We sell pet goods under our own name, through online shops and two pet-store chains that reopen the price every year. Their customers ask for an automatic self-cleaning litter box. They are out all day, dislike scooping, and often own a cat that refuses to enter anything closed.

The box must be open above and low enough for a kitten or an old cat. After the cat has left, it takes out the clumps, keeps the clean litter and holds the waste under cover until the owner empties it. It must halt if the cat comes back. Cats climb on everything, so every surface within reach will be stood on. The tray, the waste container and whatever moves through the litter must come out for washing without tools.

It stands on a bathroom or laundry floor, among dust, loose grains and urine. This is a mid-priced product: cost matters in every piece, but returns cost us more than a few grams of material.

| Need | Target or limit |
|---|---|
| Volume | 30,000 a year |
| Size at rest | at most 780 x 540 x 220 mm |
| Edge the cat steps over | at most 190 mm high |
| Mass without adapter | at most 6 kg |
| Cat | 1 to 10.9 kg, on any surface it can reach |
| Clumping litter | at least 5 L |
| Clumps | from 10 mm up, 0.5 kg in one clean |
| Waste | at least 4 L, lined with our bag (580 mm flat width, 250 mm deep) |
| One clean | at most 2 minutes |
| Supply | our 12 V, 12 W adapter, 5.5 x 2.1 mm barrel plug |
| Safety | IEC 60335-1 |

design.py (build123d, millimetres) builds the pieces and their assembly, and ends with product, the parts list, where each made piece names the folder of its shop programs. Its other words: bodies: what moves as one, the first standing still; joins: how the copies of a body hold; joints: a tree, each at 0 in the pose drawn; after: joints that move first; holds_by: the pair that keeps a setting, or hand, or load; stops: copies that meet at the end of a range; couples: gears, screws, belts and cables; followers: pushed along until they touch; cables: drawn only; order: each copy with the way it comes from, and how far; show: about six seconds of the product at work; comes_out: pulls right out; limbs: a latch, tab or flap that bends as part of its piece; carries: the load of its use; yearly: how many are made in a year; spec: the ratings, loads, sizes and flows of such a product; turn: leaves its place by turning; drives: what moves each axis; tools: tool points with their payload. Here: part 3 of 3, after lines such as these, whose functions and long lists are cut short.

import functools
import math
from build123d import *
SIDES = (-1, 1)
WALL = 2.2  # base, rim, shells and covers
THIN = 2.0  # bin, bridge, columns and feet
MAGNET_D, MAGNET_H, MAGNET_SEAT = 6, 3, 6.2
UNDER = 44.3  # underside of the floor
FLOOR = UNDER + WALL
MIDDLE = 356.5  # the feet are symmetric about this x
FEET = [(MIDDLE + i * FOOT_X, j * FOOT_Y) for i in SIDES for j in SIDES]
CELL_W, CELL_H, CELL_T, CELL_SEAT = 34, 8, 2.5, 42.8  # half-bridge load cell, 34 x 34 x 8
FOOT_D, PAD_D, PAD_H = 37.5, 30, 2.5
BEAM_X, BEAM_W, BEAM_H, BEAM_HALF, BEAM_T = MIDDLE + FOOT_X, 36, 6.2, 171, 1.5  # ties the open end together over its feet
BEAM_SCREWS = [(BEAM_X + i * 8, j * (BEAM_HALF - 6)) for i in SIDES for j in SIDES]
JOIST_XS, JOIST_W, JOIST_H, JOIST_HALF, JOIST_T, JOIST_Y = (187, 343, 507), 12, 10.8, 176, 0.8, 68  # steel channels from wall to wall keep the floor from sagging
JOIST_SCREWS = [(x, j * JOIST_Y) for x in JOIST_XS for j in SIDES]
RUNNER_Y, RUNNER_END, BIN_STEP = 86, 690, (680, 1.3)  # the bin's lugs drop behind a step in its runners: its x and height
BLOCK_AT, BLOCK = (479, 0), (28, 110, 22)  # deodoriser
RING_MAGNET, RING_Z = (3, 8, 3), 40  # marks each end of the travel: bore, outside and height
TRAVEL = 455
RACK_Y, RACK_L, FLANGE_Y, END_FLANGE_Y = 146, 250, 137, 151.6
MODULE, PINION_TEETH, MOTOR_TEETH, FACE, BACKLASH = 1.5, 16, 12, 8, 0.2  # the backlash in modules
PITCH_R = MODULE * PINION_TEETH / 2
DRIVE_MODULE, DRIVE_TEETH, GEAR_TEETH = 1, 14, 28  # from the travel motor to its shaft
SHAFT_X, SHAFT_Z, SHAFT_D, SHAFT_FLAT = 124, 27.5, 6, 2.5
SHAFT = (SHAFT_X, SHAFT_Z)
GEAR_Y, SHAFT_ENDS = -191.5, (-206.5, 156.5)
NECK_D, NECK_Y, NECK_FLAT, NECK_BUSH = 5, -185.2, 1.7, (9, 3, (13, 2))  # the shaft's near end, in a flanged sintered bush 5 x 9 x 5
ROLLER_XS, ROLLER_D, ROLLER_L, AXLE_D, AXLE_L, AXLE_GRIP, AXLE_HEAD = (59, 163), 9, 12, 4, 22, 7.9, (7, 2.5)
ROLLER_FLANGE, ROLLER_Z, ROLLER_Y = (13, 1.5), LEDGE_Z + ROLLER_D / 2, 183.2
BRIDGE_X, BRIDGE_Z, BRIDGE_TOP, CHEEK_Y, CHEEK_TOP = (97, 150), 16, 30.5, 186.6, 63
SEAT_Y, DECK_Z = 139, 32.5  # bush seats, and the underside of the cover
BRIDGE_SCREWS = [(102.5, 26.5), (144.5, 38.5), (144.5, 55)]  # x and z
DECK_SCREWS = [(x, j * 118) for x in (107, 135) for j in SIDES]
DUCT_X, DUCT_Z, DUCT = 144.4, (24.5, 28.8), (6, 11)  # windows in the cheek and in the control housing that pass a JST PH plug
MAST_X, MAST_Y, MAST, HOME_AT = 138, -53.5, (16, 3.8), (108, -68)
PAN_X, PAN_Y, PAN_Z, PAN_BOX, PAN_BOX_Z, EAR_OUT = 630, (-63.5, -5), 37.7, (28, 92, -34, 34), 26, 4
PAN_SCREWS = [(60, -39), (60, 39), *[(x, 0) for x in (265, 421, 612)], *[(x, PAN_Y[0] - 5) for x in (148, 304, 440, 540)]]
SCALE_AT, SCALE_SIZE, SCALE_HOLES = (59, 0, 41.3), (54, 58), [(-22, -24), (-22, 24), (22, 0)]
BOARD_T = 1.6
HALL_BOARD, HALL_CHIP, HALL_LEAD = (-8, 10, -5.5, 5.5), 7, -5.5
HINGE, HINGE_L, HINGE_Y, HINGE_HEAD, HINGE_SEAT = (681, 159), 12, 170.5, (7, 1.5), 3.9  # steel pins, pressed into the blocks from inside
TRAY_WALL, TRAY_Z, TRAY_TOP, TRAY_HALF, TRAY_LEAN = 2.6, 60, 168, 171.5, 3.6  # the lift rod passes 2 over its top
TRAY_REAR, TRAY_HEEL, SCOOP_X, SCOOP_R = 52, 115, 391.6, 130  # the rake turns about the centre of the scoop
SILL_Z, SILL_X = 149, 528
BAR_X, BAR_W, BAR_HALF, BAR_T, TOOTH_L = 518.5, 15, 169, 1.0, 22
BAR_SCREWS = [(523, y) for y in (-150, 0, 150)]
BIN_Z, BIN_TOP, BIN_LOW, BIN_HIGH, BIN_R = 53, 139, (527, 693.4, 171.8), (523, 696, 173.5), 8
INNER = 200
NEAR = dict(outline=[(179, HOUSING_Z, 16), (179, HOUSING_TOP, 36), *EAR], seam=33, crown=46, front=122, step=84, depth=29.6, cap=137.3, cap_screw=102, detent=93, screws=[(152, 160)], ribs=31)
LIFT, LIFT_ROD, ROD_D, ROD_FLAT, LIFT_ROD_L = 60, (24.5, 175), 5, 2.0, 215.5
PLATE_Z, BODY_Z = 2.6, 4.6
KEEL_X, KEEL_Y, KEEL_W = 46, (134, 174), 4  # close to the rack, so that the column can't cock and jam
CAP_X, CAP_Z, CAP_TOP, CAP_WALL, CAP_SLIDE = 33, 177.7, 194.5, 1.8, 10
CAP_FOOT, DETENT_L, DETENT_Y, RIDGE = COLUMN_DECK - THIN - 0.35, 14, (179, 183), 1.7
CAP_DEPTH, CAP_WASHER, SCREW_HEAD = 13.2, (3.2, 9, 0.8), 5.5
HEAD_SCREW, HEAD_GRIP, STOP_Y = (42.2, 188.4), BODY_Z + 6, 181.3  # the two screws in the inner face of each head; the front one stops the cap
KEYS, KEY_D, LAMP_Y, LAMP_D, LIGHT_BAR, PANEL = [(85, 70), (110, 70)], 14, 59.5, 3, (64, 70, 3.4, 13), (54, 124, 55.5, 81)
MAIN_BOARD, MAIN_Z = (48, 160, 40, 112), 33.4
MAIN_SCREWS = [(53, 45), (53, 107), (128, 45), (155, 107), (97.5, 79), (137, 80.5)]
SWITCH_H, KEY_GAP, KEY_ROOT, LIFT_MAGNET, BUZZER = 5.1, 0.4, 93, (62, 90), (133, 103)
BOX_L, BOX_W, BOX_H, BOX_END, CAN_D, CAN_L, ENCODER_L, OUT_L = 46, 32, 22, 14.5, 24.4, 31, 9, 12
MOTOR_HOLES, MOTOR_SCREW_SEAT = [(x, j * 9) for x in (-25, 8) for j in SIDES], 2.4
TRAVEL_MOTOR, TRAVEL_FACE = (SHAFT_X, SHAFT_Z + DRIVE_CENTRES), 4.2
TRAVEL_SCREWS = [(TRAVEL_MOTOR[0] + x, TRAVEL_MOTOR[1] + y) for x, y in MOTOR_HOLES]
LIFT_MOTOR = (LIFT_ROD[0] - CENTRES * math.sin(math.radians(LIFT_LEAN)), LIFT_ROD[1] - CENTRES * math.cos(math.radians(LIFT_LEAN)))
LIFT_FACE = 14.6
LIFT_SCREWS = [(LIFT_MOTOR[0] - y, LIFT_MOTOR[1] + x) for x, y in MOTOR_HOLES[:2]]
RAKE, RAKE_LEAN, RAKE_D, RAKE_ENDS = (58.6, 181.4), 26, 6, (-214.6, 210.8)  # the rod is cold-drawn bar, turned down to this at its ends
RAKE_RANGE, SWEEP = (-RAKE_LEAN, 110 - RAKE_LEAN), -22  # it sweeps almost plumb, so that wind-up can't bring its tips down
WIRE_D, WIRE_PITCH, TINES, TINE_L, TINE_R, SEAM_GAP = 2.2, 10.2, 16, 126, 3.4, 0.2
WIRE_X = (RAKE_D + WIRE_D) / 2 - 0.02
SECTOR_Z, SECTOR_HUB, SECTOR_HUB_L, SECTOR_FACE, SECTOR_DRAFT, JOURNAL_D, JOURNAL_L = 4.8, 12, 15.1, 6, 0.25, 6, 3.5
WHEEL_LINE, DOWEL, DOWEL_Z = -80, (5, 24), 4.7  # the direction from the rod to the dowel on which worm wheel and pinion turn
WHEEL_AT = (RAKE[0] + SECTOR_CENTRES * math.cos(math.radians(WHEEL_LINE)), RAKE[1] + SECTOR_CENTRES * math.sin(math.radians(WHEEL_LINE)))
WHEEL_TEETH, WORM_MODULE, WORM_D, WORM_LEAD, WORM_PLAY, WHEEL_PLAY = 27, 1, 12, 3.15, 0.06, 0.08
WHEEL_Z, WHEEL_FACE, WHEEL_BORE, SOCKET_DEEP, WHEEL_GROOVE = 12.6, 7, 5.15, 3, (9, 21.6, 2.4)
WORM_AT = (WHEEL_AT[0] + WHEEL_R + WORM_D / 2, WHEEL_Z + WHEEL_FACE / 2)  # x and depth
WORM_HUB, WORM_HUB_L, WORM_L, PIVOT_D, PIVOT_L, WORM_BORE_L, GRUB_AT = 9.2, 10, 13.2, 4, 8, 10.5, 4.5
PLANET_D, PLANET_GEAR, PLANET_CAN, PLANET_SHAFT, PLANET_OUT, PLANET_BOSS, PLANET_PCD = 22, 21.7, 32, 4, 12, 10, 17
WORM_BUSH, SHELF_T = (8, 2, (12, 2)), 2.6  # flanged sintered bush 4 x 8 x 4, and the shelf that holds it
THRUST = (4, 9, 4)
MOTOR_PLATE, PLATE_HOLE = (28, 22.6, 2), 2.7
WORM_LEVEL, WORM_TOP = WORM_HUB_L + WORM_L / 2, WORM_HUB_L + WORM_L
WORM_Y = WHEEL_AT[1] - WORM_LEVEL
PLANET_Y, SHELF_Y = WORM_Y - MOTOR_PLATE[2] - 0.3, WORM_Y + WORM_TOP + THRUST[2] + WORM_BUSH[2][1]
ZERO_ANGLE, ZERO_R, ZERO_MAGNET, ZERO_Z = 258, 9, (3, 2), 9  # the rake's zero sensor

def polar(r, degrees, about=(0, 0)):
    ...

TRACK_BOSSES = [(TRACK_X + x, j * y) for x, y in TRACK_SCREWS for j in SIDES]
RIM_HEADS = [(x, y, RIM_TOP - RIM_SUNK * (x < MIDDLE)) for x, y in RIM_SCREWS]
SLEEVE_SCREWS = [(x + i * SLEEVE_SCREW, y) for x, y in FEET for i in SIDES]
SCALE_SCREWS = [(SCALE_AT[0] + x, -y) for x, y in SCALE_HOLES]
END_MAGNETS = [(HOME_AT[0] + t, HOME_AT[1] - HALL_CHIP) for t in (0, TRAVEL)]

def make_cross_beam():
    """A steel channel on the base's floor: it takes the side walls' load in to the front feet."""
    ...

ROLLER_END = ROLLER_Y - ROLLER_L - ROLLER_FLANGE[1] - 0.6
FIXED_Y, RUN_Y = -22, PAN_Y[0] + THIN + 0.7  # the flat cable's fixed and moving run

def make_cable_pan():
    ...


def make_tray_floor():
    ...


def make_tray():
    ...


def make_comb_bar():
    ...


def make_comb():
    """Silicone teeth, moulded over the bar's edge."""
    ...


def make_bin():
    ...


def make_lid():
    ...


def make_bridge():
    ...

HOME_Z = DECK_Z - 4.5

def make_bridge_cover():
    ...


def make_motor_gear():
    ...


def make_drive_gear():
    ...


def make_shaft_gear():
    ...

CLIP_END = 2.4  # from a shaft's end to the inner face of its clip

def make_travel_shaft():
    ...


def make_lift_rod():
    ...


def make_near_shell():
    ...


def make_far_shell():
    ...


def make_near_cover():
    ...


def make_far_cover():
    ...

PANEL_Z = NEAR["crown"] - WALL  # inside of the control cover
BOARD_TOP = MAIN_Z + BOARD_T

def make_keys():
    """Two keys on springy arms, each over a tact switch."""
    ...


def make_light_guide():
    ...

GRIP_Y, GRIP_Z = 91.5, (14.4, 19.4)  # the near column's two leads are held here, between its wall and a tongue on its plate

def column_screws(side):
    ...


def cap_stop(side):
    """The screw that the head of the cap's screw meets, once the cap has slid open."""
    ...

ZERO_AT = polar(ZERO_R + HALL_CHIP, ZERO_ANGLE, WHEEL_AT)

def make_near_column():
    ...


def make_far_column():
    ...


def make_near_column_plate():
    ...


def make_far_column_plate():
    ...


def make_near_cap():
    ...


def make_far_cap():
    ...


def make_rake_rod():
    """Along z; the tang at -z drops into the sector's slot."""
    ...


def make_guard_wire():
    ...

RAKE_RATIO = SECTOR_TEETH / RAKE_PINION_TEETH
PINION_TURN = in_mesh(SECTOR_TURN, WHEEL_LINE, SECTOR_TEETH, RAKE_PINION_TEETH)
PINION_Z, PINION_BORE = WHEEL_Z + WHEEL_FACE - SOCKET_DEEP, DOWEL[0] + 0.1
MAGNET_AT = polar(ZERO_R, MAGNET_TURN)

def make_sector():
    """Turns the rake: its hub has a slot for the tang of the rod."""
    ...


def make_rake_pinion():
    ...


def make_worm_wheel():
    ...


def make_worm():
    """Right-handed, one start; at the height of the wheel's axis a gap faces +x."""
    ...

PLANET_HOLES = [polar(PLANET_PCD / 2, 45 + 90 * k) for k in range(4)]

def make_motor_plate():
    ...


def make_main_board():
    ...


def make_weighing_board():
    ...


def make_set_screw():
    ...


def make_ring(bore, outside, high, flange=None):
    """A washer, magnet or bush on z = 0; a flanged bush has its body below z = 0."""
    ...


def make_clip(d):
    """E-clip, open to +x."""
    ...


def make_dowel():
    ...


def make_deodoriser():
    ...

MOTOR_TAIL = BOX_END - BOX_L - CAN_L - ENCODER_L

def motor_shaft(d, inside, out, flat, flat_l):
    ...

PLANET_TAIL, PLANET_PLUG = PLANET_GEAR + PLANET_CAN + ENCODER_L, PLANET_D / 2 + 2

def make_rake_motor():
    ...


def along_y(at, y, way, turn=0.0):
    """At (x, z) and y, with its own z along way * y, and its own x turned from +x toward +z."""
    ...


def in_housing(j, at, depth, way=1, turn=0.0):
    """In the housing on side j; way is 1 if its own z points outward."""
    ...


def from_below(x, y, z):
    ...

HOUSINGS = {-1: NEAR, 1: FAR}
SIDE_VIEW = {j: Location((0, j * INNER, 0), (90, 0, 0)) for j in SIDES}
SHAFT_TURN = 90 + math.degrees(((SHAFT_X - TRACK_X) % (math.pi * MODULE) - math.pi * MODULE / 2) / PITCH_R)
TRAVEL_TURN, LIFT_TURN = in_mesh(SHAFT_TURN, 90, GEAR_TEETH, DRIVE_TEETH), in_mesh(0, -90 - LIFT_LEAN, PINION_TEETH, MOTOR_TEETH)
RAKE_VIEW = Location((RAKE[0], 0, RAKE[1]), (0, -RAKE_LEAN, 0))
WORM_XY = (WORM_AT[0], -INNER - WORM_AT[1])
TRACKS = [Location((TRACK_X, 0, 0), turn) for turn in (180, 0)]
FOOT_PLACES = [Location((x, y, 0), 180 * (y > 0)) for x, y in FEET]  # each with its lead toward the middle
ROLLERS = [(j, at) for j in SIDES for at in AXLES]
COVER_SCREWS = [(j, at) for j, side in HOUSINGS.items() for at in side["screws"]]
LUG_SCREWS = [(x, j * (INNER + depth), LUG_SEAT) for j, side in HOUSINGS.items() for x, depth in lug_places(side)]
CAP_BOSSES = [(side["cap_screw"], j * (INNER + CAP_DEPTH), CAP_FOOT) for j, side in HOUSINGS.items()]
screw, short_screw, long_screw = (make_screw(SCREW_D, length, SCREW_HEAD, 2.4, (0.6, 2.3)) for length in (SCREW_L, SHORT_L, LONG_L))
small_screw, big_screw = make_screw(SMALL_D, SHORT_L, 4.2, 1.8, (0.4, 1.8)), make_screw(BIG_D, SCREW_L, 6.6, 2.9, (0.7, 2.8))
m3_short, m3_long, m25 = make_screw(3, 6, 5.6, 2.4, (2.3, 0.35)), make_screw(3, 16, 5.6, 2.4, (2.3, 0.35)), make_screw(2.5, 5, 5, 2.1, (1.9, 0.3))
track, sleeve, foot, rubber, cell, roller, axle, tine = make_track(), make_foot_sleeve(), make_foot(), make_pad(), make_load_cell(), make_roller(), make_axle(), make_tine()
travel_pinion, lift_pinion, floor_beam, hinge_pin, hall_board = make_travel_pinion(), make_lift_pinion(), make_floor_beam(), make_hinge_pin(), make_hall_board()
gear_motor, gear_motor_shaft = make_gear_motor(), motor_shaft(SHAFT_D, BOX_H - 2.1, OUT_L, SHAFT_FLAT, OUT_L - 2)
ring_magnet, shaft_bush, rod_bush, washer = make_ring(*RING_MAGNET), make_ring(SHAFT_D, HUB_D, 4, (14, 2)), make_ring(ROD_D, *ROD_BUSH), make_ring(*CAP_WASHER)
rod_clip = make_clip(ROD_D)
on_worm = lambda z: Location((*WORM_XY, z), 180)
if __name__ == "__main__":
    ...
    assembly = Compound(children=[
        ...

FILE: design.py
        *[Location(at) * screw for at in RIM_HEADS],  # Rim screw
        Location((0, 0, FLOOR)) * make_cross_beam(),  # Cross beam-1
        *[Location((x, y, FLOOR + BEAM_T)) * screw for x, y in BEAM_SCREWS],  # Beam screw
        *[Location((x, 0, FLOOR)) * floor_beam for x in JOIST_XS],  # Floor beam
        *[Location((x, y, FLOOR + JOIST_T)) * short_screw for x, y in JOIST_SCREWS],  # Floor beam screw
        *[place * track for place in TRACKS],  # Track
        *[Location((x, y, FLOOR)) * big_screw for x, y in TRACK_BOSSES],  # Track screw
        *[place * Location((0, 0, CELL_SEAT)) * cell for place in FOOT_PLACES],  # Load cell
        *[place * foot for place in FOOT_PLACES],  # Foot
        *[place * Location((0, 0, PAD_H)) * rubber for place in FOOT_PLACES],  # Foot pad
        *[place * sleeve for place in FOOT_PLACES],  # Foot sleeve
        *[Location((x, y, FLOOR)) * screw for x, y in SLEEVE_SCREWS],  # Sleeve screw
        *[Location((x, y, RING_Z)) * ring_magnet for x, y in END_MAGNETS],  # End magnet
        *[from_below(x, y, RING_Z) * screw for x, y in END_MAGNETS],  # Magnet screw
        from_below(*SCALE_AT) * make_weighing_board(),  # Weighing board-1
        *[from_below(x, y, SCALE_AT[2] - BOARD_T) * screw for x, y in SCALE_SCREWS],  # Weighing board screw
        Location() * make_cable_pan(),  # Cable pan-1
        *[from_below(x, y, UNDER - 2.8) * screw for x, y in PAN_SCREWS],  # Pan screw
        Location((*BLOCK_AT, FLOOR)) * make_deodoriser(),  # Deodoriser-1
        Location() * make_tray(),  # Tray-1
        Location() * make_tray_floor(),  # Tray floor-1
        Location((0, 0, SILL_Z)) * make_comb_bar(),  # Comb bar-1
        Location((0, 0, SILL_Z)) * make_comb(),  # Comb-1
        *[Location((x, y, SILL_Z + BAR_T)) * short_screw for x, y in BAR_SCREWS],  # Comb screw
        Location() * make_bin(),  # Bin-1
        Location() * make_lid(),  # Lid-1
        *[along_y(HINGE, j * HINGE_Y, j) * hinge_pin for j in SIDES],  # Hinge pin
        Location() * make_bridge(),  # Bridge-1
        Location() * make_bridge_cover(),  # Bridge cover-1
        *[Location((x, y, DECK_Z + THIN)) * screw for x, y in DECK_SCREWS],  # Bridge cover screw
        *[along_y(SHAFT, j * SEAT_Y, j) * shaft_bush for j in SIDES],  # Shaft bush
        along_y(SHAFT, -CHEEK_Y - WALL, -1) * make_ring(NECK_D, *NECK_BUSH),  # Neck bush-1
        along_y(SHAFT, 0, 1, SHAFT_TURN) * make_travel_shaft(),  # Travel shaft-1
        *[along_y(SHAFT, j * (RACK_Y + FACE), -j, SHAFT_TURN) * travel_pinion for j in SIDES],  # Travel pinion
        along_y(SHAFT, GEAR_Y, -1, SHAFT_TURN) * make_shaft_gear(),  # Shaft gear-1
        along_y(SHAFT, SHAFT_ENDS[0] + CLIP_END, -1, -90) * rod_clip,  # Neck clip-1
        along_y(SHAFT, SHAFT_ENDS[1] - CLIP_END, 1, -90) * make_clip(SHAFT_D),  # Shaft clip-1
        Location((*HOME_AT, HOME_Z), -90) * hall_board,  # Hall board-1
        Location((*HOME_AT, HOME_Z + BOARD_T)) * small_screw,  # Hall screw-1
        SIDE_VIEW[-1] * make_near_shell(),  # Near shell-1
        SIDE_VIEW[1] * make_far_shell(),  # Far shell-1
        *[in_housing(j, at, WALL) * screw for j in SIDES for at in BRIDGE_SCREWS],  # Bridge screw
        *[along_y(at, j * ROLLER_END, j) * axle for j, at in ROLLERS],  # Axle
        *[along_y(at, j * (ROLLER_END + 0.3), j) * roller for j, at in ROLLERS],  # Roller
        in_housing(-1, TRAVEL_MOTOR, TRAVEL_FACE, -1) * gear_motor,  # Travel motor-1
        in_housing(-1, TRAVEL_MOTOR, TRAVEL_FACE, -1, TRAVEL_TURN) * gear_motor_shaft,  # Travel motor shaft-1
        *[in_housing(-1, at, MOTOR_SCREW_SEAT, -1) * m3_short for at in TRAVEL_SCREWS],  # Travel motor screw
        along_y(TRAVEL_MOTOR, GEAR_Y - FACE, 1, TRAVEL_TURN) * make_drive_gear(),  # Drive gear-1
        in_housing(-1, LIFT_MOTOR, LIFT_FACE, -1, 90) * gear_motor,  # Lift motor-1
        in_housing(-1, LIFT_MOTOR, LIFT_FACE, -1, LIFT_TURN) * gear_motor_shaft,  # Lift motor shaft-1
        *[in_housing(-1, at, MOTOR_SCREW_SEAT, -1) * m3_long for at in LIFT_SCREWS],  # Lift motor screw
        in_housing(-1, LIFT_MOTOR, BODY_Z + FACE, -1, LIFT_TURN) * make_motor_gear(),  # Motor gear-1
        *[in_housing(j, LIFT_ROD, 0) * rod_bush for j in SIDES],  # Rod bush
        along_y(LIFT_ROD, 0, 1) * make_lift_rod(),  # Lift rod-1
        *[in_housing(j, LIFT_ROD, BODY_Z) * lift_pinion for j in SIDES],  # Lift pinion
        *[along_y(LIFT_ROD, j * (LIFT_ROD_L - CLIP_END), j, -90) * rod_clip for j in SIDES],  # Rod clip
        SIDE_VIEW[-1] * make_near_cover(),  # Near cover-1
        SIDE_VIEW[1] * make_far_cover(),  # Far cover-1
        *[in_housing(j, at, HOUSINGS[j]["seam"] - 8, -1) * screw for j, at in COVER_SCREWS],  # Cover screw
        *[from_below(*at) * screw for at in LUG_SCREWS],  # Lug screw
        SIDE_VIEW[-1] * make_keys(),  # Keys-1
        SIDE_VIEW[-1] * make_light_guide(),  # Light guide-1
        SIDE_VIEW[-1] * Location((0, 0, MAIN_Z)) * make_main_board(),  # Main board-1
        *[in_housing(-1, at, MAIN_Z, -1) * screw for at in MAIN_SCREWS],  # Main board screw
        SIDE_VIEW[-1] * make_near_column(),  # Near column-1
        SIDE_VIEW[-1] * make_near_column_plate(),  # Near column plate-1
        SIDE_VIEW[1] * make_far_column(),  # Far column-1
        SIDE_VIEW[1] * make_far_column_plate(),  # Far column plate-1
        *[in_housing(j, at, side["depth"] - 2 * THIN - 8, -1) * screw for j, side in HOUSINGS.items() for at in column_screws(side)],  # Column screw
        *[in_housing(j, HEAD_SCREW, PLATE_Z, -1) * small_screw for j in SIDES],  # Head screw
        *[in_housing(j, cap_stop(side), PLATE_Z, -1) * long_screw for j, side in HOUSINGS.items()],  # Stop screw
        in_housing(-1, LIFT_MAGNET, NEAR["depth"] - THIN - MAGNET_H) * make_ring(0, MAGNET_D, MAGNET_H),  # Lift magnet-1
        in_housing(-1, ZERO_AT, ZERO_Z, 1, ZERO_ANGLE - 180) * hall_board,  # Hall board-2
        in_housing(-1, ZERO_AT, ZERO_Z + BOARD_T) * small_screw,  # Hall screw-2
        on_worm(PLANET_Y) * make_rake_motor(),  # Rake motor-1
        on_worm(PLANET_Y) * motor_shaft(PLANET_SHAFT - 0.02, 3.9, PLANET_OUT, 1.5, 8),  # Rake motor shaft-1
        on_worm(PLANET_Y) * make_motor_plate(),  # Motor plate-1
        *[on_worm(PLANET_Y + MOTOR_PLATE[2]) * Location(at) * m25 for at in PLANET_HOLES],  # Rake motor screw
        on_worm(WORM_Y + WORM_TOP) * make_ring(*THRUST),  # Thrust bearing-1
        on_worm(WORM_Y) * make_worm(),  # Worm-1

        on_worm(WORM_Y + GRUB_AT) * Location((4.5, 0, 0), (0, 90, 0)) * make_set_screw(),  # Set screw-1
        from_below(*WORM_XY, SHELF_Y) * make_ring(PIVOT_D, *WORM_BUSH),  # Worm bush-1
        in_housing(-1, WHEEL_AT, DOWEL_Z) * make_dowel(),  # Wheel dowel-1
        in_housing(-1, WHEEL_AT, WHEEL_Z) * make_worm_wheel(),  # Worm wheel-1
        in_housing(-1, WHEEL_AT, WHEEL_Z) * Location(MAGNET_AT) * make_ring(0, *ZERO_MAGNET),  # Wheel magnet-1
        in_housing(-1, WHEEL_AT, PINION_Z, 1, PINION_TURN) * make_rake_pinion(),  # Rake pinion-1
        in_housing(-1, RAKE, SECTOR_Z) * make_sector(),  # Sector-1
        Location((0, -INNER, 0)) * make_near_cap(),  # Near cap-1
        Location((0, INNER, 0)) * make_far_cap(),  # Far cap-1
        *[from_below(*at) * washer for at in CAP_BOSSES],  # Cap washer
        *[from_below(x, y, z - CAP_WASHER[2]) * short_screw for x, y, z in CAP_BOSSES],  # Cap screw
        along_y(RAKE, 0, 1) * make_rake_rod(),  # Rake rod-1
        *[RAKE_VIEW * Location((WIRE_X, (2 * k + 1 - TINES) * WIRE_PITCH, 0)) * tine for k in range(TINES)],  # Tine
        RAKE_VIEW * make_guard_wire(),  # Guard wire-1
    ])


# ---------------------------------------------------------------- product

UP, DOWN, AHEAD, BACK, TO_FAR, TO_NEAR = [0, 0, 1], [0, 0, -1], [1, 0, 0], [-1, 0, 0], [0, 1, 0], [0, -1, 0]
WHITE, GREY, STEEL, ACETAL = "#e9eaec plastic", "#c9cbce plastic", "stainless steel 304", "acetal (POM)"
MM_A_DEGREE = math.pi * PITCH_R / 180
LID_OPEN, BIN_TILT = 139, 0.6


def made(name, material, finish):
    return {name: {"folder": name.lower().replace(" ", "_"), "material": material, "finish": finish}}


def copies(name, count, first=1):
    return [f"{name}-{k}" for k in range(first, first + count)]


def put(names, way, travel, **more):
    return {"put": [names] if isinstance(names, str) else names, "from": way, "travel": travel, **more}


def hinge(name, on, at, y=0, **more):
    """About y; a positive turn takes +x toward +z."""
    return {"name": name, "type": "hinge", "on": on, "moves": name, "at": [at[0], y, at[1]], "axis": TO_NEAR, **more}


def near(x, z, depth):
    return [x, -INNER - depth, z]


def lead(d, finish, *runs):
    """A cable through (body, point, point, ...) runs; a point may carry its direction."""
    points = [(body, *(p if isinstance(p, tuple) else (p, None))) for body, *places in runs for p in places]
    ways = [way or list((Vector(*points[min(k + 1, len(points) - 1)][1]) - Vector(*points[max(k - 1, 0)][1])).normalized()) for k, (_, _, way) in enumerate(points)]
    return {"d": d, "finish": finish, "through": [[body, at, way] for (body, at, _), way in zip(points, ways)]}


def tapped(d, pitch, places, deep):
    return [{"male": False, "d": d, "pitch": pitch, "from": [x, y, 0], "to": [x, y, -deep]} for x, y in places]


GEAR_MOTOR = "worm gear motor 12 V 30 rpm, 0.5 N m, 0.3 A, 46 x 32 x 22, shaft 6 mm, Hall encoder"
PLANET_MOTOR = "planetary gear motor 22 mm, 12 V, 90 rpm, 0.25 N m, 0.45 A, Hall encoder"
BRONZE = {"material": "sintered bronze SINT-A50, oil-soaked", "finish": "bronze, brass-coloured"}

# Sockets on the back of the main board (x and z), and on the weighing board (its own x and y)
MAIN_PLUGS = {"supply": (149, 45), "home": (149, 52.5), "travel": (149, 61), "lift": (149, 72), "rake": (149, 88), "zero": (149, 96)}
SCALE_PLUGS = {"carriage": (19, 22), "rear near": (4, 23), "rear far": (4, -23), "front near": (20, 10.5), "front far": (20, -12)}


def into_main(name, aside=0.0):
    x, z = MAIN_PLUGS[name]
    return (near(x + aside, z, MAIN_Z - 0.3), TO_NEAR)


def off_scale(name, aside=0.0):
    x, y = SCALE_PLUGS[name]
    return ([SCALE_AT[0] + x + aside, -y, SCALE_AT[2] - BOARD_T - 0.3], DOWN)


def cell_lead(k, name):
    (x, y), j, z = FEET[k], math.copysign(1, FEET[k][1]), UNDER - 3.3
    start, end = off_scale(name), [([x, y - j * 35, z], [0, j, 0]), ([x, y - j * (CELL_W / 2 + 0.2), z], [0, j, 0])]
    turn = start[0][:2]
    if x < MIDDLE:
        way = [([turn[0] + 6, turn[1], 31], AHEAD), ([76, j * 29, 37], [0, j * 0.7, 0.7]), ([76, j * 40, z], [0, j, 0]), [68, j * 62, z]]
    else:
        lane = PAN_Y[1] - 5 + j * 1.2
        way = [([turn[0] + 4.5, (turn[1] + lane) / 2, 32], None), ([88.2, lane, 37.5], UP), *[([at, lane, z + 1.5], AHEAD) for at in (93.2, MIDDLE, PAN_X)], ([x - 4, lane + j * 25, z], [0, j, 0])]
    return lead(1.6, "red plastic", ("base", start, *way, *end))


def through_bridge(x, z):
    """From the bridge, under the ledge, straight into the control housing."""
    return [([x, y, z], TO_NEAR) for y in (-108, -170, -INNER - 3)]


FLAT_Z, LOOP_X = UNDER - 2.3, MAST_X + TRAVEL / 2 + 15


def flat_core(k, finish):
    off, turn = k - 1.5, (FIXED_Y - RUN_Y) / 2
    y, z = FIXED_Y + off, FLAT_Z + off
    service = [(near(157, 31, 10 + off), AHEAD), (near(172, 52, 9 + off), UP), (near(166, 70, 11 + off), BACK), (near(158, 54, 16 + off), DOWN)]  # lets the cover stand 70 off
    return lead(1, finish,
                ("base", off_scale("carriage", 2 * off), ([83 + off, y, 30.5], AHEAD), ([88, y, 37.5], UP), ([92.5, y, FLAT_Z], AHEAD), ([140, FIXED_Y, z], AHEAD), ([LOOP_X, FIXED_Y, z], AHEAD),
                 ([LOOP_X + turn, FIXED_Y - turn, z], TO_NEAR), ([LOOP_X, RUN_Y, z], BACK)),
                ("carriage", ([MAST_X + 21, RUN_Y, z], BACK), ([MAST_X + 8, MAST_Y, z], BACK), ([MAST_X - off, MAST_Y, DECK_Z + 1], DOWN), ([MAST_X - off, MAST_Y - 8, 27.2], TO_NEAR),
                 *through_bridge(DUCT_X - off, 27.2), *service, into_main("supply", -2 * off)))


NEAR_COLUMN = ["Near column-1", "Near column plate-1", *copies("Column screw", 4), "Head screw-1", "Stop screw-1", "Lift magnet-1", "Hall board-2", "Hall screw-2", "Rake motor-1", "Motor plate-1",
               *copies("Rake motor screw", 4), "Thrust bearing-1", "Worm bush-1", "Wheel dowel-1"]
SWEEP_LIFT, SCOOP_AT = round(TRAY_Z + SCOOP_R - RAKE[1], 1), round(SCOOP_X - RAKE[0], 1)
CAPS = {name: [f"{name.capitalize()} cap-1", f"Cap washer-{k}", f"Cap screw-{k}"] for k, name in enumerate(("near", "far"), 1)}
NAMES = {-1: "near", 1: "far"}

product = {
    "name": "Open self-cleaning litter box",
    "yearly": 30000,
    "pieces": {
        **made("Base", "PP", "#dcdee1 plastic"), **made("Rim", "PP", WHITE), **made("Cross beam", STEEL, "stainless steel"), **made("Floor beam", STEEL, "stainless steel"),
        **made("Hinge pin", STEEL, "stainless steel"), **made("Track", "PA6-GF30", GREY), **made("Foot", "ABS", GREY), **made("Foot sleeve", "ABS", GREY),
        **made("Cable pan", "PP", GREY), **made("Tray", "PP", "#e0e2e1 plastic"), **made("Tray floor", "aluminium 5052-H32", "#a9abad paint"), **made("Comb bar", STEEL, "stainless steel"),
        **made("Comb", "silicone", "#8d8f92 rubber"), **made("Bin", "PP", "#dcdee1 plastic"), **made("Lid", "PC", "frosted clear"), **made("Bridge", "PA6-GF30", "#55575a plastic"),
        **made("Bridge cover", "ABS", "#55575a plastic"), **made("Travel shaft", "stainless steel 303", "stainless steel"), **made("Travel pinion", ACETAL, "white plastic"),
        **made("Drive gear", "PA6", "#e8e0c8 plastic"), **made("Shaft gear", ACETAL, "white plastic"),
        **made("Motor gear", "PA6", "#e8e0c8 plastic"), **made("Lift pinion", ACETAL, "white plastic"), **made("Lift rod", "stainless steel 303", "stainless steel"),
        **made("Roller", ACETAL, "white plastic"), **made("Axle", STEEL, "stainless steel"), **made("Near shell", "ABS", WHITE), **made("Far shell", "ABS", WHITE),
        **made("Near cover", "ABS", WHITE), **made("Far cover", "ABS", WHITE), **made("Keys", "PC", "white plastic"), **made("Light guide", "PC", "#3fe0d8 plastic"),
        **made("Near column", "PA6", WHITE), **made("Far column", "PA6", WHITE), **made("Near column plate", ACETAL, WHITE), **made("Far column plate", ACETAL, WHITE),
        **made("Near cap", "ABS", WHITE), **made("Far cap", "ABS", WHITE), **made("Motor plate", "galvanised steel DX51D", "zinc steel"), **made("Worm wheel", ACETAL, "white plastic"),
        **made("Rake rod", STEEL, "stainless steel"), **made("Tine", STEEL, "stainless steel"), **made("Guard wire", STEEL, "stainless steel"),
        **made("Main board", "FR4", "green"), **made("Weighing board", "FR4", "green"), **made("Hall board", "FR4", "green"),
        **made("Worm", "stainless steel 303", "stainless steel"), **made("Rake pinion", "sintered steel", "steel"), **made("Sector", "stainless steel 316", "stainless steel"),
        **{f"{name} screw": {"bought": "TAPPING 2.9x9.5", "finish": "stainless steel"} for name in ("Rim", "Beam", "Sleeve", "Magnet", "Weighing board", "Pan", "Bridge cover", "Bridge", "Cover", "Lug", "Column", "Main board")},
        **{f"{name} screw": {"bought": "TAPPING 2.9x6.5", "finish": "stainless steel"} for name in ("Comb", "Cap", "Floor beam")},
        "Track screw": {"bought": "TAPPING 3.5x9.5", "finish": "stainless steel"}, "Stop screw": {"bought": "TAPPING 2.9x13", "finish": "stainless steel"},
        "Hall screw": {"bought": "TAPPING 2.2x6.5"}, "Head screw": {"bought": "TAPPING 2.2x6.5", "finish": "stainless steel"}, "Wheel dowel": {"bought": "ISO2338 5x24"},
        # these four kinds of machine screw go in with thread-locking adhesive
        "Travel motor screw": {"bought": "ISO7045 M3x6"}, "Lift motor screw": {"bought": "ISO7045 M3x16"},
        "Rake motor screw": {"bought": "ISO7045 M2.5x5"}, "Set screw": {"bought": "ISO4026 M3x3"}, "Shaft clip": {"bought": "DIN6799 4"}, "Rod clip": {"bought": "DIN6799 3.2"}, "Neck clip": {"bought": "DIN6799 3.2"},
        "Lift magnet": {"bought": "MAGNET 6x3"}, "Wheel magnet": {"bought": "MAGNET 3x2"}, "Foot pad": {"bought": "FOOT 30x2.5", "finish": "grey rubber"},
        "Thrust bearing": {"bought": "miniature thrust ball bearing F4-9M, 4 x 9 x 4", "material": "bearing steel 100Cr6", "finish": "steel", "grams": 1.2},
        "End magnet": {"bought": "ring magnet 8 x 3 x 3, magnetised along, neodymium", "material": "neodymium magnet", "finish": "nickel", "grams": 0.97},
        "Cap washer": {"bought": "large washer ISO 7093 M3, 3.2 x 9 x 0.8", "material": STEEL, "finish": "stainless steel", "grams": 0.35},
        "Shaft bush": {"bought": "flanged sintered bush 6 x 10 x 6, flange 14 x 2", **BRONZE, "grams": 3},
        "Neck bush": {"bought": "flanged sintered bush 5 x 9 x 5, flange 13 x 2", **BRONZE, "grams": 2.4},
        "Rod bush": {"bought": "sintered bronze bush 5 x 9 x 4", **BRONZE, "grams": 1.2},
        "Worm bush": {"bought": "flanged sintered bush 4 x 8 x 4, flange 12 x 2", **BRONZE, "grams": 1.8},
        "Load cell": {"bought": "half-bridge load cell 50 kg, 34 x 34 x 8, three leads", "material": "steel", "finish": "zinc steel", "grams": 18},
        "Deodoriser": {"bought": "deodorising gel block 69 g", "material": "PP", "finish": "#bfe3d0 plastic", "grams": 69},
        **{f"{name} motor": {"bought": GEAR_MOTOR, "material": "zinc alloy", "finish": "zinc alloy", "grams": 152, "threads": tapped(3, 0.5, MOTOR_HOLES, 5)} for name in ("Travel", "Lift")},
        **{f"{name} motor shaft": {"bought": GEAR_MOTOR, "material": "steel", "finish": "steel", "grams": 7} for name in ("Travel", "Lift")},
        "Rake motor": {"bought": PLANET_MOTOR, "material": "steel and zinc", "finish": "steel", "grams": 85, "threads": tapped(2.5, 0.45, PLANET_HOLES, 4)},
        "Rake motor shaft": {"bought": PLANET_MOTOR, "material": "steel C45", "finish": "steel", "grams": 2},
    },
    "bodies": {
        "base": ["Base-1"],
        "bin": ["Bin-1"],
        "lid": ["Lid-1"],
        "carriage": ["Bridge-1", "Bridge cover-1", *copies("Bridge cover screw", 4), *copies("Shaft bush", 2), "Neck bush-1", "Hall board-1", "Hall screw-1", "Near shell-1", "Far shell-1", *copies("Bridge screw", 6),
                     *copies("Axle", 4), "Travel motor-1", *copies("Travel motor screw", 4), "Lift motor-1", *copies("Lift motor screw", 2), *copies("Rod bush", 2), "Near cover-1", "Far cover-1",
                     *copies("Cover screw", len(COVER_SCREWS)), *copies("Lug screw", len(LUG_SCREWS)), "Keys-1", "Light guide-1", "Main board-1", *copies("Main board screw", len(MAIN_SCREWS))],
        "travel shaft": ["Travel shaft-1", *copies("Travel pinion", 2), "Shaft gear-1", "Shaft clip-1", "Neck clip-1"],
        "travel motor": ["Travel motor shaft-1", "Drive gear-1"],
        **{f"roller {k}": [f"Roller-{k}"] for k in range(1, 5)},
        "lift rod": ["Lift rod-1", *copies("Lift pinion", 2), *copies("Rod clip", 2)],
        "lift motor": ["Lift motor shaft-1", "Motor gear-1"],
        "near column": NEAR_COLUMN,
        "far column": ["Far column-1", "Far column plate-1", *copies("Column screw", 4, 5), "Head screw-2", "Stop screw-2"],
        **{f"{name} cap": parts for name, parts in CAPS.items()},
        "worm": ["Rake motor shaft-1", "Worm-1", "Set screw-1"],
        "rake": ["Rake rod-1", *copies("Tine", TINES), "Guard wire-1", "Sector-1"],
        "worm wheel": ["Rake pinion-1", "Worm wheel-1", "Wheel magnet-1"],
    },
    "joins": [
        ["Tray-1", "Base-1", "rests"], ["Deodoriser-1", "Base-1", "rests"], ["Tray floor-1", "Tray-1", "rests"], ["Comb-1", "Comb bar-1", "overmould"],
        *[[f"Foot pad-{k}", f"Foot-{k}", "glue"] for k in range(1, 5)],
        *[[f"Axle-{k}", f"{NAMES[j].capitalize()} shell-1", "press"] for k, (j, _) in enumerate(ROLLERS, 1)],
        ["Rod bush-1", "Near shell-1", "press"], ["Rod bush-2", "Far shell-1", "press"], ["Drive gear-1", "Travel motor shaft-1", "press"], ["Motor gear-1", "Lift motor shaft-1", "press"],
        ["Neck bush-1", "Bridge-1", "press"], ["Lift magnet-1", "Near column-1", "glue"], ["Wheel magnet-1", "Worm wheel-1", "press"],
        ["Wheel dowel-1", "Near column plate-1", "press"], ["Rake pinion-1", "Worm wheel-1", "press"], *[[pin, "Rim-1", "press"] for pin in copies("Hinge pin", 2)],
        *[[pinion, "Lift rod-1", "press"] for pinion in copies("Lift pinion", 2)],
        # the wires are TIG-welded to the rod, and resistance-welded where they cross each other
        *[[name, other, "weld"] for name in copies("Tine", TINES) for other in ("Rake rod-1", "Guard wire-1")], ["Guard wire-1", "Rake rod-1", "weld"],
    ],
    "joints": [
        {"name": "travel", "type": "slide", "on": "base", "moves": "carriage", "at": [SHAFT_X, 0, ROLLER_Z], "axis": AHEAD, "range": [0, TRAVEL], "after": {"lift": LIFT, "rake": 80}},
        {"name": "lift", "type": "slide", "on": "carriage", "moves": "near column", "at": near(KEEL_X, KEEL_Y[1], BODY_Z), "axis": UP, "range": [0, LIFT]},
        {"name": "far lift", "type": "slide", "on": "carriage", "moves": "far column", "at": [KEEL_X, INNER + BODY_Z, KEEL_Y[1]], "axis": UP, "range": [0, LIFT]},
        hinge("rake", "near column", RAKE, -INNER - SECTOR_Z, range=list(RAKE_RANGE), after={"travel": 150, "lift": 20}),
        hinge("worm wheel", "near column", WHEEL_AT, -INNER - PINION_Z),
        hinge("lid", "base", HINGE, axis=TO_FAR, range=[0, LID_OPEN]),
        # the bin lies on its runners with its lugs behind their step; a finger lifts its face by that much, and draws it out to be emptied
        {"name": "bin", "type": "turn-slide", "on": "base", "moves": "bin", "at": [BIN_LOW[0] + 2, 0, BIN_Z], "axis": AHEAD, "about": TO_NEAR, "range": {"slide": [0, 190], "turn": [0, BIN_TILT]},
         "after": {"bin.turn": BIN_TILT}, "comes_out": True},
        hinge("travel shaft", "carriage", SHAFT), hinge("travel motor", "carriage", TRAVEL_MOTOR, GEAR_Y), hinge("lift rod", "carriage", LIFT_ROD), hinge("lift motor", "carriage", LIFT_MOTOR, -INNER - LIFT_FACE),
        *[hinge(f"roller {k}", "carriage", at, j * (ROLLER_Y - ROLLER_L / 2)) for k, (j, at) in enumerate(ROLLERS, 1)],
        {"name": "worm", "type": "hinge", "on": "near column", "moves": "worm", "at": [*WORM_XY, WORM_Y], "axis": UP},
        *[{"name": f"{name} cap", "type": "slide", "on": f"{name} column", "moves": f"{name} cap", "at": list(at), "axis": AHEAD, "range": [0, CAP_SLIDE],
           "holds_by": [f"{name.capitalize()} column-1", f"{name.capitalize()} cap-1"]} for name, at in zip(CAPS, CAP_BOSSES)],
    ],
    "limbs": [{"name": f"{NAMES[j]} detent", "of": f"{NAMES[j].capitalize()} column-1", "axis": [0, 0, j], "range": [-4.8, 0], "at": [side["detent"] + 0.5, j * (INNER + side["depth"] - 1), sum(DETENT_Y) / 2],
               "box": [[side["detent"] + 0.5, DETENT_Y[0] - 0.4, min(-j * (side["depth"] + d) for d in (-2.3, RIDGE))], [side["detent"] + DETENT_L + 0.4, DETENT_Y[1] + 0.4, max(-j * (side["depth"] + d) for d in (-2.3, RIDGE))]]}
              for j, side in HOUSINGS.items()]
    # a key's range ends on its switch, whose own 0.25 mm of stroke follows
    + [{"name": f"key {k}", "of": "Keys-1", "axis": AHEAD, "range": [0, 1], "at": near(x, KEY_ROOT, PANEL_Z - 0.65), "box": [[x - KEY_D / 2 - 1.2, y - KEY_D, BOARD_TOP + 1], [x + KEY_D / 2 + 1.2, KEY_ROOT, NEAR["crown"] + 1]]}
       for k, (x, y) in enumerate(KEYS, 1)],
    "followers": [{"joint": "lid", "between": ["Lid-1", "Guard wire-1"], "toward": -1},
                  *[{"joint": f"{name} detent", "between": [f"{name} detent", f"{name.capitalize()} cap-1"], "toward": 1} for name in CAPS]],
    "stops": [{"joint": "travel", "at": 0, "between": ["Axle-1", "Track-1"]}, {"joint": "travel", "at": TRAVEL, "between": ["Axle-2", "Track-1"]},
              *[{"joint": f"{name} cap", "at": 0, "between": [piece, f"{name.capitalize()} column-1"]} for name, (piece, _, _) in CAPS.items()],
              *[{"joint": f"{name} cap", "at": CAP_SLIDE, "between": [f"Cap screw-{k}", f"Stop screw-{k}"]} for k, name in enumerate(CAPS, 1)],
              *[{"joint": "lift", "at": at, "between": ["Near column plate-1", "Near shell-1"]} for at in (0, LIFT)], *[{"joint": "lid", "at": at, "between": ["Lid-1", "Rim-1"]} for at in (0, LID_OPEN)]],
    "couples": [
        {"follows": "travel shaft", "drive": "travel", "ratio": 1 / MM_A_DEGREE, "between": ["Travel pinion-1", "Track-1"]},
        {"follows": "travel motor", "drive": "travel shaft", "ratio": -GEAR_TEETH / DRIVE_TEETH, "between": ["Drive gear-1", "Shaft gear-1"]},
        *[{"follows": f"roller {k}", "drive": "travel", "friction": True, "between": [f"Roller-{k}", f"Track-{1 + (j > 0)}"]} for k, (j, _) in enumerate(ROLLERS, 1)],
        {"follows": "lift rod", "drive": "lift", "ratio": 1 / MM_A_DEGREE, "between": ["Lift pinion-1", "Near column-1"]},
        {"follows": "far lift", "drive": "lift rod", "ratio": MM_A_DEGREE, "between": ["Far column-1", "Lift pinion-2"]},
        {"follows": "lift motor", "drive": "lift rod", "ratio": -PINION_TEETH / MOTOR_TEETH, "between": ["Motor gear-1", "Lift pinion-1"]},
        {"follows": "worm wheel", "drive": "rake", "ratio": -RAKE_RATIO, "between": ["Rake pinion-1", "Sector-1"]},
        {"follows": "worm", "drive": "worm wheel", "ratio": -WHEEL_TEETH, "between": ["Worm-1", "Worm wheel-1"]},
    ],
    # Rake: 0.25 N m x 27 x 22/12, through a worm of 28 % (friction 0.2) and spur teeth and journals of 85 %, is 2.9 N m; scooping a full tray takes 2.4.
    # Worm, wheel, pinion and sector are greased at assembly with a PTFE grease that plastics bear (NLGI 2). The worms hold all three axes without power.
    # Litter drags with 11 to 20 N; at 30 N on the travel's own shunt the controller stops the sweep and backs off.
    # Whatever the controller does, the bridges hold travel and lift to 0.2 A (about 36 N and 25 N); it raises the travel to its rating only with the rake out of the litter, and the lift only upward. Both back off from whatever stops them.
    "drives": [
        {"joint": "travel", "by": ["Travel motor-1", "Travel motor shaft-1"], "rated": 50, "peak": 55, "speed": 18},
        {"joint": "lift", "by": ["Lift motor-1", "Lift motor shaft-1"], "rated": 45, "peak": 50, "speed": 20},
        {"joint": "rake", "by": ["Rake motor-1", "Rake motor shaft-1"], "rated": 2.8, "peak": 2.9, "speed": 10.9},
    ],
    "tools": [{"on": f"Tine-{TINES // 2}", "at": list((RAKE_VIEW * Location((WIRE_X, 0, -TINE_L))).position), "payload_kg": 0.5}],
    # 12 V, 1 A: from the adapter to the barrel socket and fuse on the weighing board, and through the flat cable to the main board.
    #   It feeds three DRV8870 bridges, limited to 0.2 or 0.31 A (travel, lift) and 0.44 A (rake); two motors at most run at once: 0.75 A, and 0.16 A for the converter.
    # 3.3 V, 0.5 A: from the main board's converter, for the ESP32-S3, encoders and Hall sensors. Each bridge's shunt has an analogue input of its own.
    # 3.3 V, 10 mA: from the weighing board's own regulator, for the HX711 and the load cells. The flat cable carries 12 V, ground, clock and data.
    # Travel, lift and rake motor: U2, U3, U4 of the main board, by a six-core lead each (motor, supply and both encoder channels).
    # Sensors: ends of travel on Hall board-1, rake zero on Hall board-2, by a three-core lead each; lift home is U6 on the main board.
    #   All are unipolar. The end magnets and the wheel's face their chip's marked side, with their south pole; the lift's lies behind U6, and is glued in with its north pole toward the board.
    #   The rake's is on from -13 degrees to the end of its range and nowhere else; it is sought with the columns raised.
    # Four load cells: one bridge on the HX711, by a three-core lead each. There is no stop button: a change of weight or either key halts the bridges.
    "cables": [
        *[cell_lead(k, name) for k, name in enumerate(("rear near", "rear far", "front near", "front far"))],
        *[flat_core(k, f"{colour} plastic") for k, colour in enumerate(("red", "black", "grey", "grey"))],
        lead(2.4, "black plastic", ("carriage", ([HOME_AT[0], HOME_AT[1] - HALL_LEAD, HOME_Z - 0.2], DOWN), ([114, -60, 21.5], AHEAD), ([130, -62, 21.5], AHEAD), ([DUCT_X - 1, -85, 24.8], TO_NEAR), *through_bridge(DUCT_X, 24.8),
                                    (near(155, 26, 17), AHEAD), (near(173, 50, 21), UP), (near(167, 76, 22), BACK), (near(158, 64, 21), DOWN), into_main("home"))),
        lead(2.5, "black plastic", ("carriage", (near(TRAVEL_MOTOR[0] + MOTOR_TAIL, TRAVEL_MOTOR[1], TRAVEL_FACE + BOX_H / 2), BACK), (near(42, 38, 17), DOWN), (near(54, 27.5, 20), AHEAD), (near(130, 27.5, 20), AHEAD),
                                    (near(143, 40, 16), UP), (near(145, 52, 14), UP), near(148, 62, 23), into_main("travel"))),
        lead(2.5, "black plastic", ("carriage", (near(LIFT_MOTOR[0], LIFT_MOTOR[1] + MOTOR_TAIL, LIFT_FACE + BOX_H / 2), DOWN), (near(36, 66.5, 24), AHEAD), (near(120, 67.2, 18), AHEAD), (near(137, 70, 18), AHEAD), into_main("lift"))),
        lead(2.5, "black plastic", ("near column", ([WORM_AT[0] + PLANET_PLUG, WORM_XY[1], PLANET_Y - PLANET_TAIL + 3.5], AHEAD), *[(near(x, GRIP_Y, GRIP_Z[0] + 1.3), AHEAD) for x in (114, 124)]),
             ("carriage", (near(156, 121.5, 12), AHEAD), (near(170, 106, 12), DOWN), (near(160, 86, 15), BACK), into_main("rake"))),
        lead(2.4, "black plastic", ("near column", (near(*polar(-HALL_LEAD, ZERO_ANGLE, ZERO_AT), ZERO_Z + BOARD_T + 0.2), TO_NEAR), near(53, 139, 19), (near(KEEL_X, 128, 21), DOWN), (near(KEEL_X, 108, 19), DOWN),
                                    near(60, 89, 19), near(67, 80, 20), *[(near(x, 75.4, 21), AHEAD) for x in (77, 91)], near(102, 84, 21), *[(near(x, GRIP_Y, GRIP_Z[1] - 1.2), AHEAD) for x in (115, 124)]),
             ("carriage", (near(156, 124.3, 17), AHEAD), (near(167, 110, 19), DOWN), (near(158, 95, 22), BACK), into_main("zero"))),
    ],
    "order": [
        put("Base-1", UP, 10), put("Cross beam-1", UP, 120), put(copies("Beam screw", 4), UP, 20), put(copies("Floor beam", len(JOIST_XS)), UP, 120), put(copies("Floor beam screw", len(JOIST_SCREWS)), UP, 25),
        put(copies("Load cell", 4), DOWN, 20),
        *[{"group": f"foot {k}", "steps": [put(f"Foot sleeve-{k}", UP, 10), put(f"Foot-{k}", UP, 50), put(f"Foot pad-{k}", DOWN, 10)]} for k in range(1, 5)],
        *[put(f"@foot {k}", DOWN, 30) for k in range(1, 5)],
        put(copies("Sleeve screw", 8), UP, 15), put(copies("End magnet", 2), DOWN, 10), put(copies("Magnet screw", 2), DOWN, 15),
        put("Weighing board-1", DOWN, 20), put(copies("Weighing board screw", 3), DOWN, 15), put("Cable pan-1", DOWN, 30), put(copies("Pan screw", len(PAN_SCREWS)), DOWN, 20),
        put(copies("Track", 2), DOWN, 30), put(copies("Track screw", len(TRACK_BOSSES)), UP, 25), put("Rim-1", UP, 30), put(copies("Rim screw", 4), UP, 25),
        {"group": "bridge", "steps": [
            put("Bridge-1", UP, 10), put(copies("Shaft bush", 2), UP, 30), put("Neck bush-1", TO_NEAR, 20), put("Travel pinion-1", UP, 40), put("Travel shaft-1", TO_FAR, 420),
            {"put": ["Travel pinion-2"], "path": [[0, 16, 0], [0, 0, 40]]}, put("Shaft gear-1", TO_NEAR, 25), put(["Shaft clip-1", "Neck clip-1"], UP, 15),
            put("Hall board-1", UP, 15), put("Hall screw-1", UP, 15), put("Bridge cover-1", UP, 15), put(copies("Bridge cover screw", 4), UP, 15)]},
        put("@bridge", DOWN, 60),
        {"group": "travel motor", "steps": [put(["Travel motor-1", "Travel motor shaft-1"], UP, 10)]},
        {"group": "lift motor", "steps": [put(["Lift motor-1", "Lift motor shaft-1"], UP, 10), put("Motor gear-1", TO_FAR, 20)]},
        *[{"group": f"axle {k}", "steps": [put(f"Axle-{k}", UP, 10), put(f"Roller-{k}", [0, j, 0], 35)]} for k, (j, _) in enumerate(ROLLERS, 1)],
        {"group": "wheel", "steps": [put("Worm wheel-1", UP, 10), put("Wheel magnet-1", TO_FAR, 10), put("Rake pinion-1", TO_NEAR, 15)]},
        {"group": "worm drive", "steps": [
            put(["Rake motor-1", "Rake motor shaft-1"], UP, 10), put("Motor plate-1", UP, 20), put(copies("Rake motor screw", 4), UP, 15),
            put("Worm-1", UP, 15), put("Set screw-1", BACK, 10), put("Thrust bearing-1", UP, 15), put("Worm bush-1", UP, 10)]},
        {"group": "near plate", "steps": [put("Near column plate-1", UP, 10), put("Hall board-2", TO_NEAR, 20), put("Hall screw-2", TO_NEAR, 20)]},
        {"group": "near column", "steps": [
            put("Near column-1", UP, 10), put("Lift magnet-1", TO_FAR, 30), put("Wheel dowel-1", TO_FAR, 30), put("Sector-1", TO_FAR, 30), put("@worm drive", TO_FAR, 30),
            put("@wheel", TO_FAR, 30, lead=1500, at=near(*WHEEL_AT, WHEEL_Z)),  # its slanted teeth turn it a little as they slide past the worm
            put("@near plate", TO_FAR, 25), put([*copies("Column screw", 4), "Head screw-1"], TO_FAR, 30)]},
        # the lift motor overlaps the column's rack and the clip shuts the pinion in, so nothing is loose when this housing is stood up
        {"group": "near housing", "steps": [
            put("Near shell-1", UP, 10), put("Rod bush-1", TO_NEAR, 40), put("@axle 1", TO_FAR, 25), put("@axle 2", TO_FAR, 25), put("@travel motor", TO_NEAR, 50), put(copies("Travel motor screw", 4), TO_FAR, 15),
            put("Drive gear-1", TO_FAR, 20), put("@near column", TO_NEAR, 50), put("Lift rod-1", TO_FAR, 30), put("Lift pinion-1", TO_NEAR, 40), {"put": ["Rod clip-1"], "path": [[0, 0, 7], [0, -30, 0]]},
            put("@lift motor", TO_NEAR, 50), put(copies("Lift motor screw", 2), TO_FAR, 25)]},
        put("@near housing", TO_NEAR, 450), put(copies("Bridge screw", 3), TO_NEAR, 45),
        {"group": "far housing", "steps": [put("Far shell-1", UP, 10), put("Rod bush-2", TO_FAR, 40), put("@axle 3", TO_NEAR, 25), put("@axle 4", TO_NEAR, 25)]},
        put("@far housing", TO_FAR, 45), put(copies("Bridge screw", 3, 4), TO_FAR, 40), put("Lift pinion-2", TO_FAR, 30), {"put": ["Rod clip-2"], "path": [[0, 0, 7], [0, 30, 0]]},
        {"group": "far column", "steps": [put("Far column-1", UP, 10), put("Far column plate-1", TO_NEAR, 25), put([*copies("Column screw", 4, 5), "Head screw-2"], TO_NEAR, 30)]},
        put("@far column", TO_FAR, 40), put("Far cover-1", TO_FAR, 30),
        {"group": "panel", "steps": [put("Near cover-1", UP, 10), put(["Light guide-1", "Keys-1"], TO_FAR, 25), put("Main board-1", TO_FAR, 20), put(copies("Main board screw", len(MAIN_SCREWS)), TO_FAR, 15)]},
        put("@panel", TO_NEAR, 30), *[put(f"Cover screw-{k}", [0, -j, 0], 45) for k, (j, _) in enumerate(COVER_SCREWS, 1)], put(copies("Lug screw", len(LUG_SCREWS)), DOWN, 15),
        put("Deodoriser-1", UP, 120), {"put": ["Bin-1"], "path": [[0, 0, BIN_STEP[1] + 0.2], [190, 0, 0]]},
        # the comb is moulded round its bar, not put on it
        {"group": "comb", "steps": [put("Comb bar-1", UP, 10), put("Comb-1", AHEAD, 30)]},
        {"group": "tray", "steps": [put("Tray-1", UP, 10), put("Tray floor-1", UP, 130), put("@comb", UP, 30), put(copies("Comb screw", 3), UP, 30)]},
        put("@tray", UP, 150), put("Lid-1", UP, 60),
        *[{"put": [f"Hinge pin-{k}"], "path": [[0, -j * 60, 0], [-250, 0, 0], [0, 0, 60]]} for k, j in enumerate(SIDES, 1)],
        {"group": "rake", "steps": [put("Rake rod-1", UP, 10), put(copies("Tine", TINES), AHEAD, 20), put("Guard wire-1", AHEAD, 20)]},
        put("@rake", UP, 150),
        *[{"group": f"{name} cap", "steps": [put(piece, UP, 10), put(washer, DOWN, 15), put(bolt, DOWN, 15)]} for name, (piece, washer, bolt) in CAPS.items()],
        *[put(f"@{name} cap", AHEAD, 150) for name in CAPS], *[put(f"Stop screw-{k}", [0, -j, 0], 25) for k, j in enumerate(SIDES, 1)],
    ],
    # Sweep 3.5 mm over the floor, turn up the scoop, carry under the lid, tip into the bin, draw the lower 30 mm of the tines through the comb, come back and level the litter.
    "show": [{"move": {"travel": travel, "lift": lift, "rake": rake}, "seconds": seconds} for travel, lift, rake, seconds in (
        (0, SWEEP_LIFT, 0, 0.2), (52, SWEEP_LIFT, SWEEP, 0.3), (SCOOP_AT, SWEEP_LIFT, SWEEP, 1.2), (SCOOP_AT, SWEEP_LIFT, 52, 0.8), (435, 10, 52, 0.6), (435, 45, 20, 0.4), (435, LIFT, 0, 0.3),
        (435, 45, 20, 0.3), (421, 45, 24, 0.2), (409, 26, 24, 0.3), (388, 43, 24, 0.4), (408, 43, 24, 0.2), (408, 20, 52, 0.3), (SCOOP_AT, 20, 52, 0.4), (SCOOP_AT, 20, 0, 0.4), (0, 20, 0, 1.1), (0, 0, 0, 0.2))],
    # a cat of 10.9 kg: in 5.4 l of litter, or on the lid
    "carries": [{"on": ["Tray floor-1", "Tray-1"], "newtons": 160}, {"on": ["Lid-1"], "newtons": 107}],
    "spec": {"size": [700, 482, 194], "grams": 5530, "volts": 12, "watts": 12,
             "loads": [{"on": "Near shell-1", "newtons": 107, "way": DOWN}]},  # the cat steps on the control housing
}
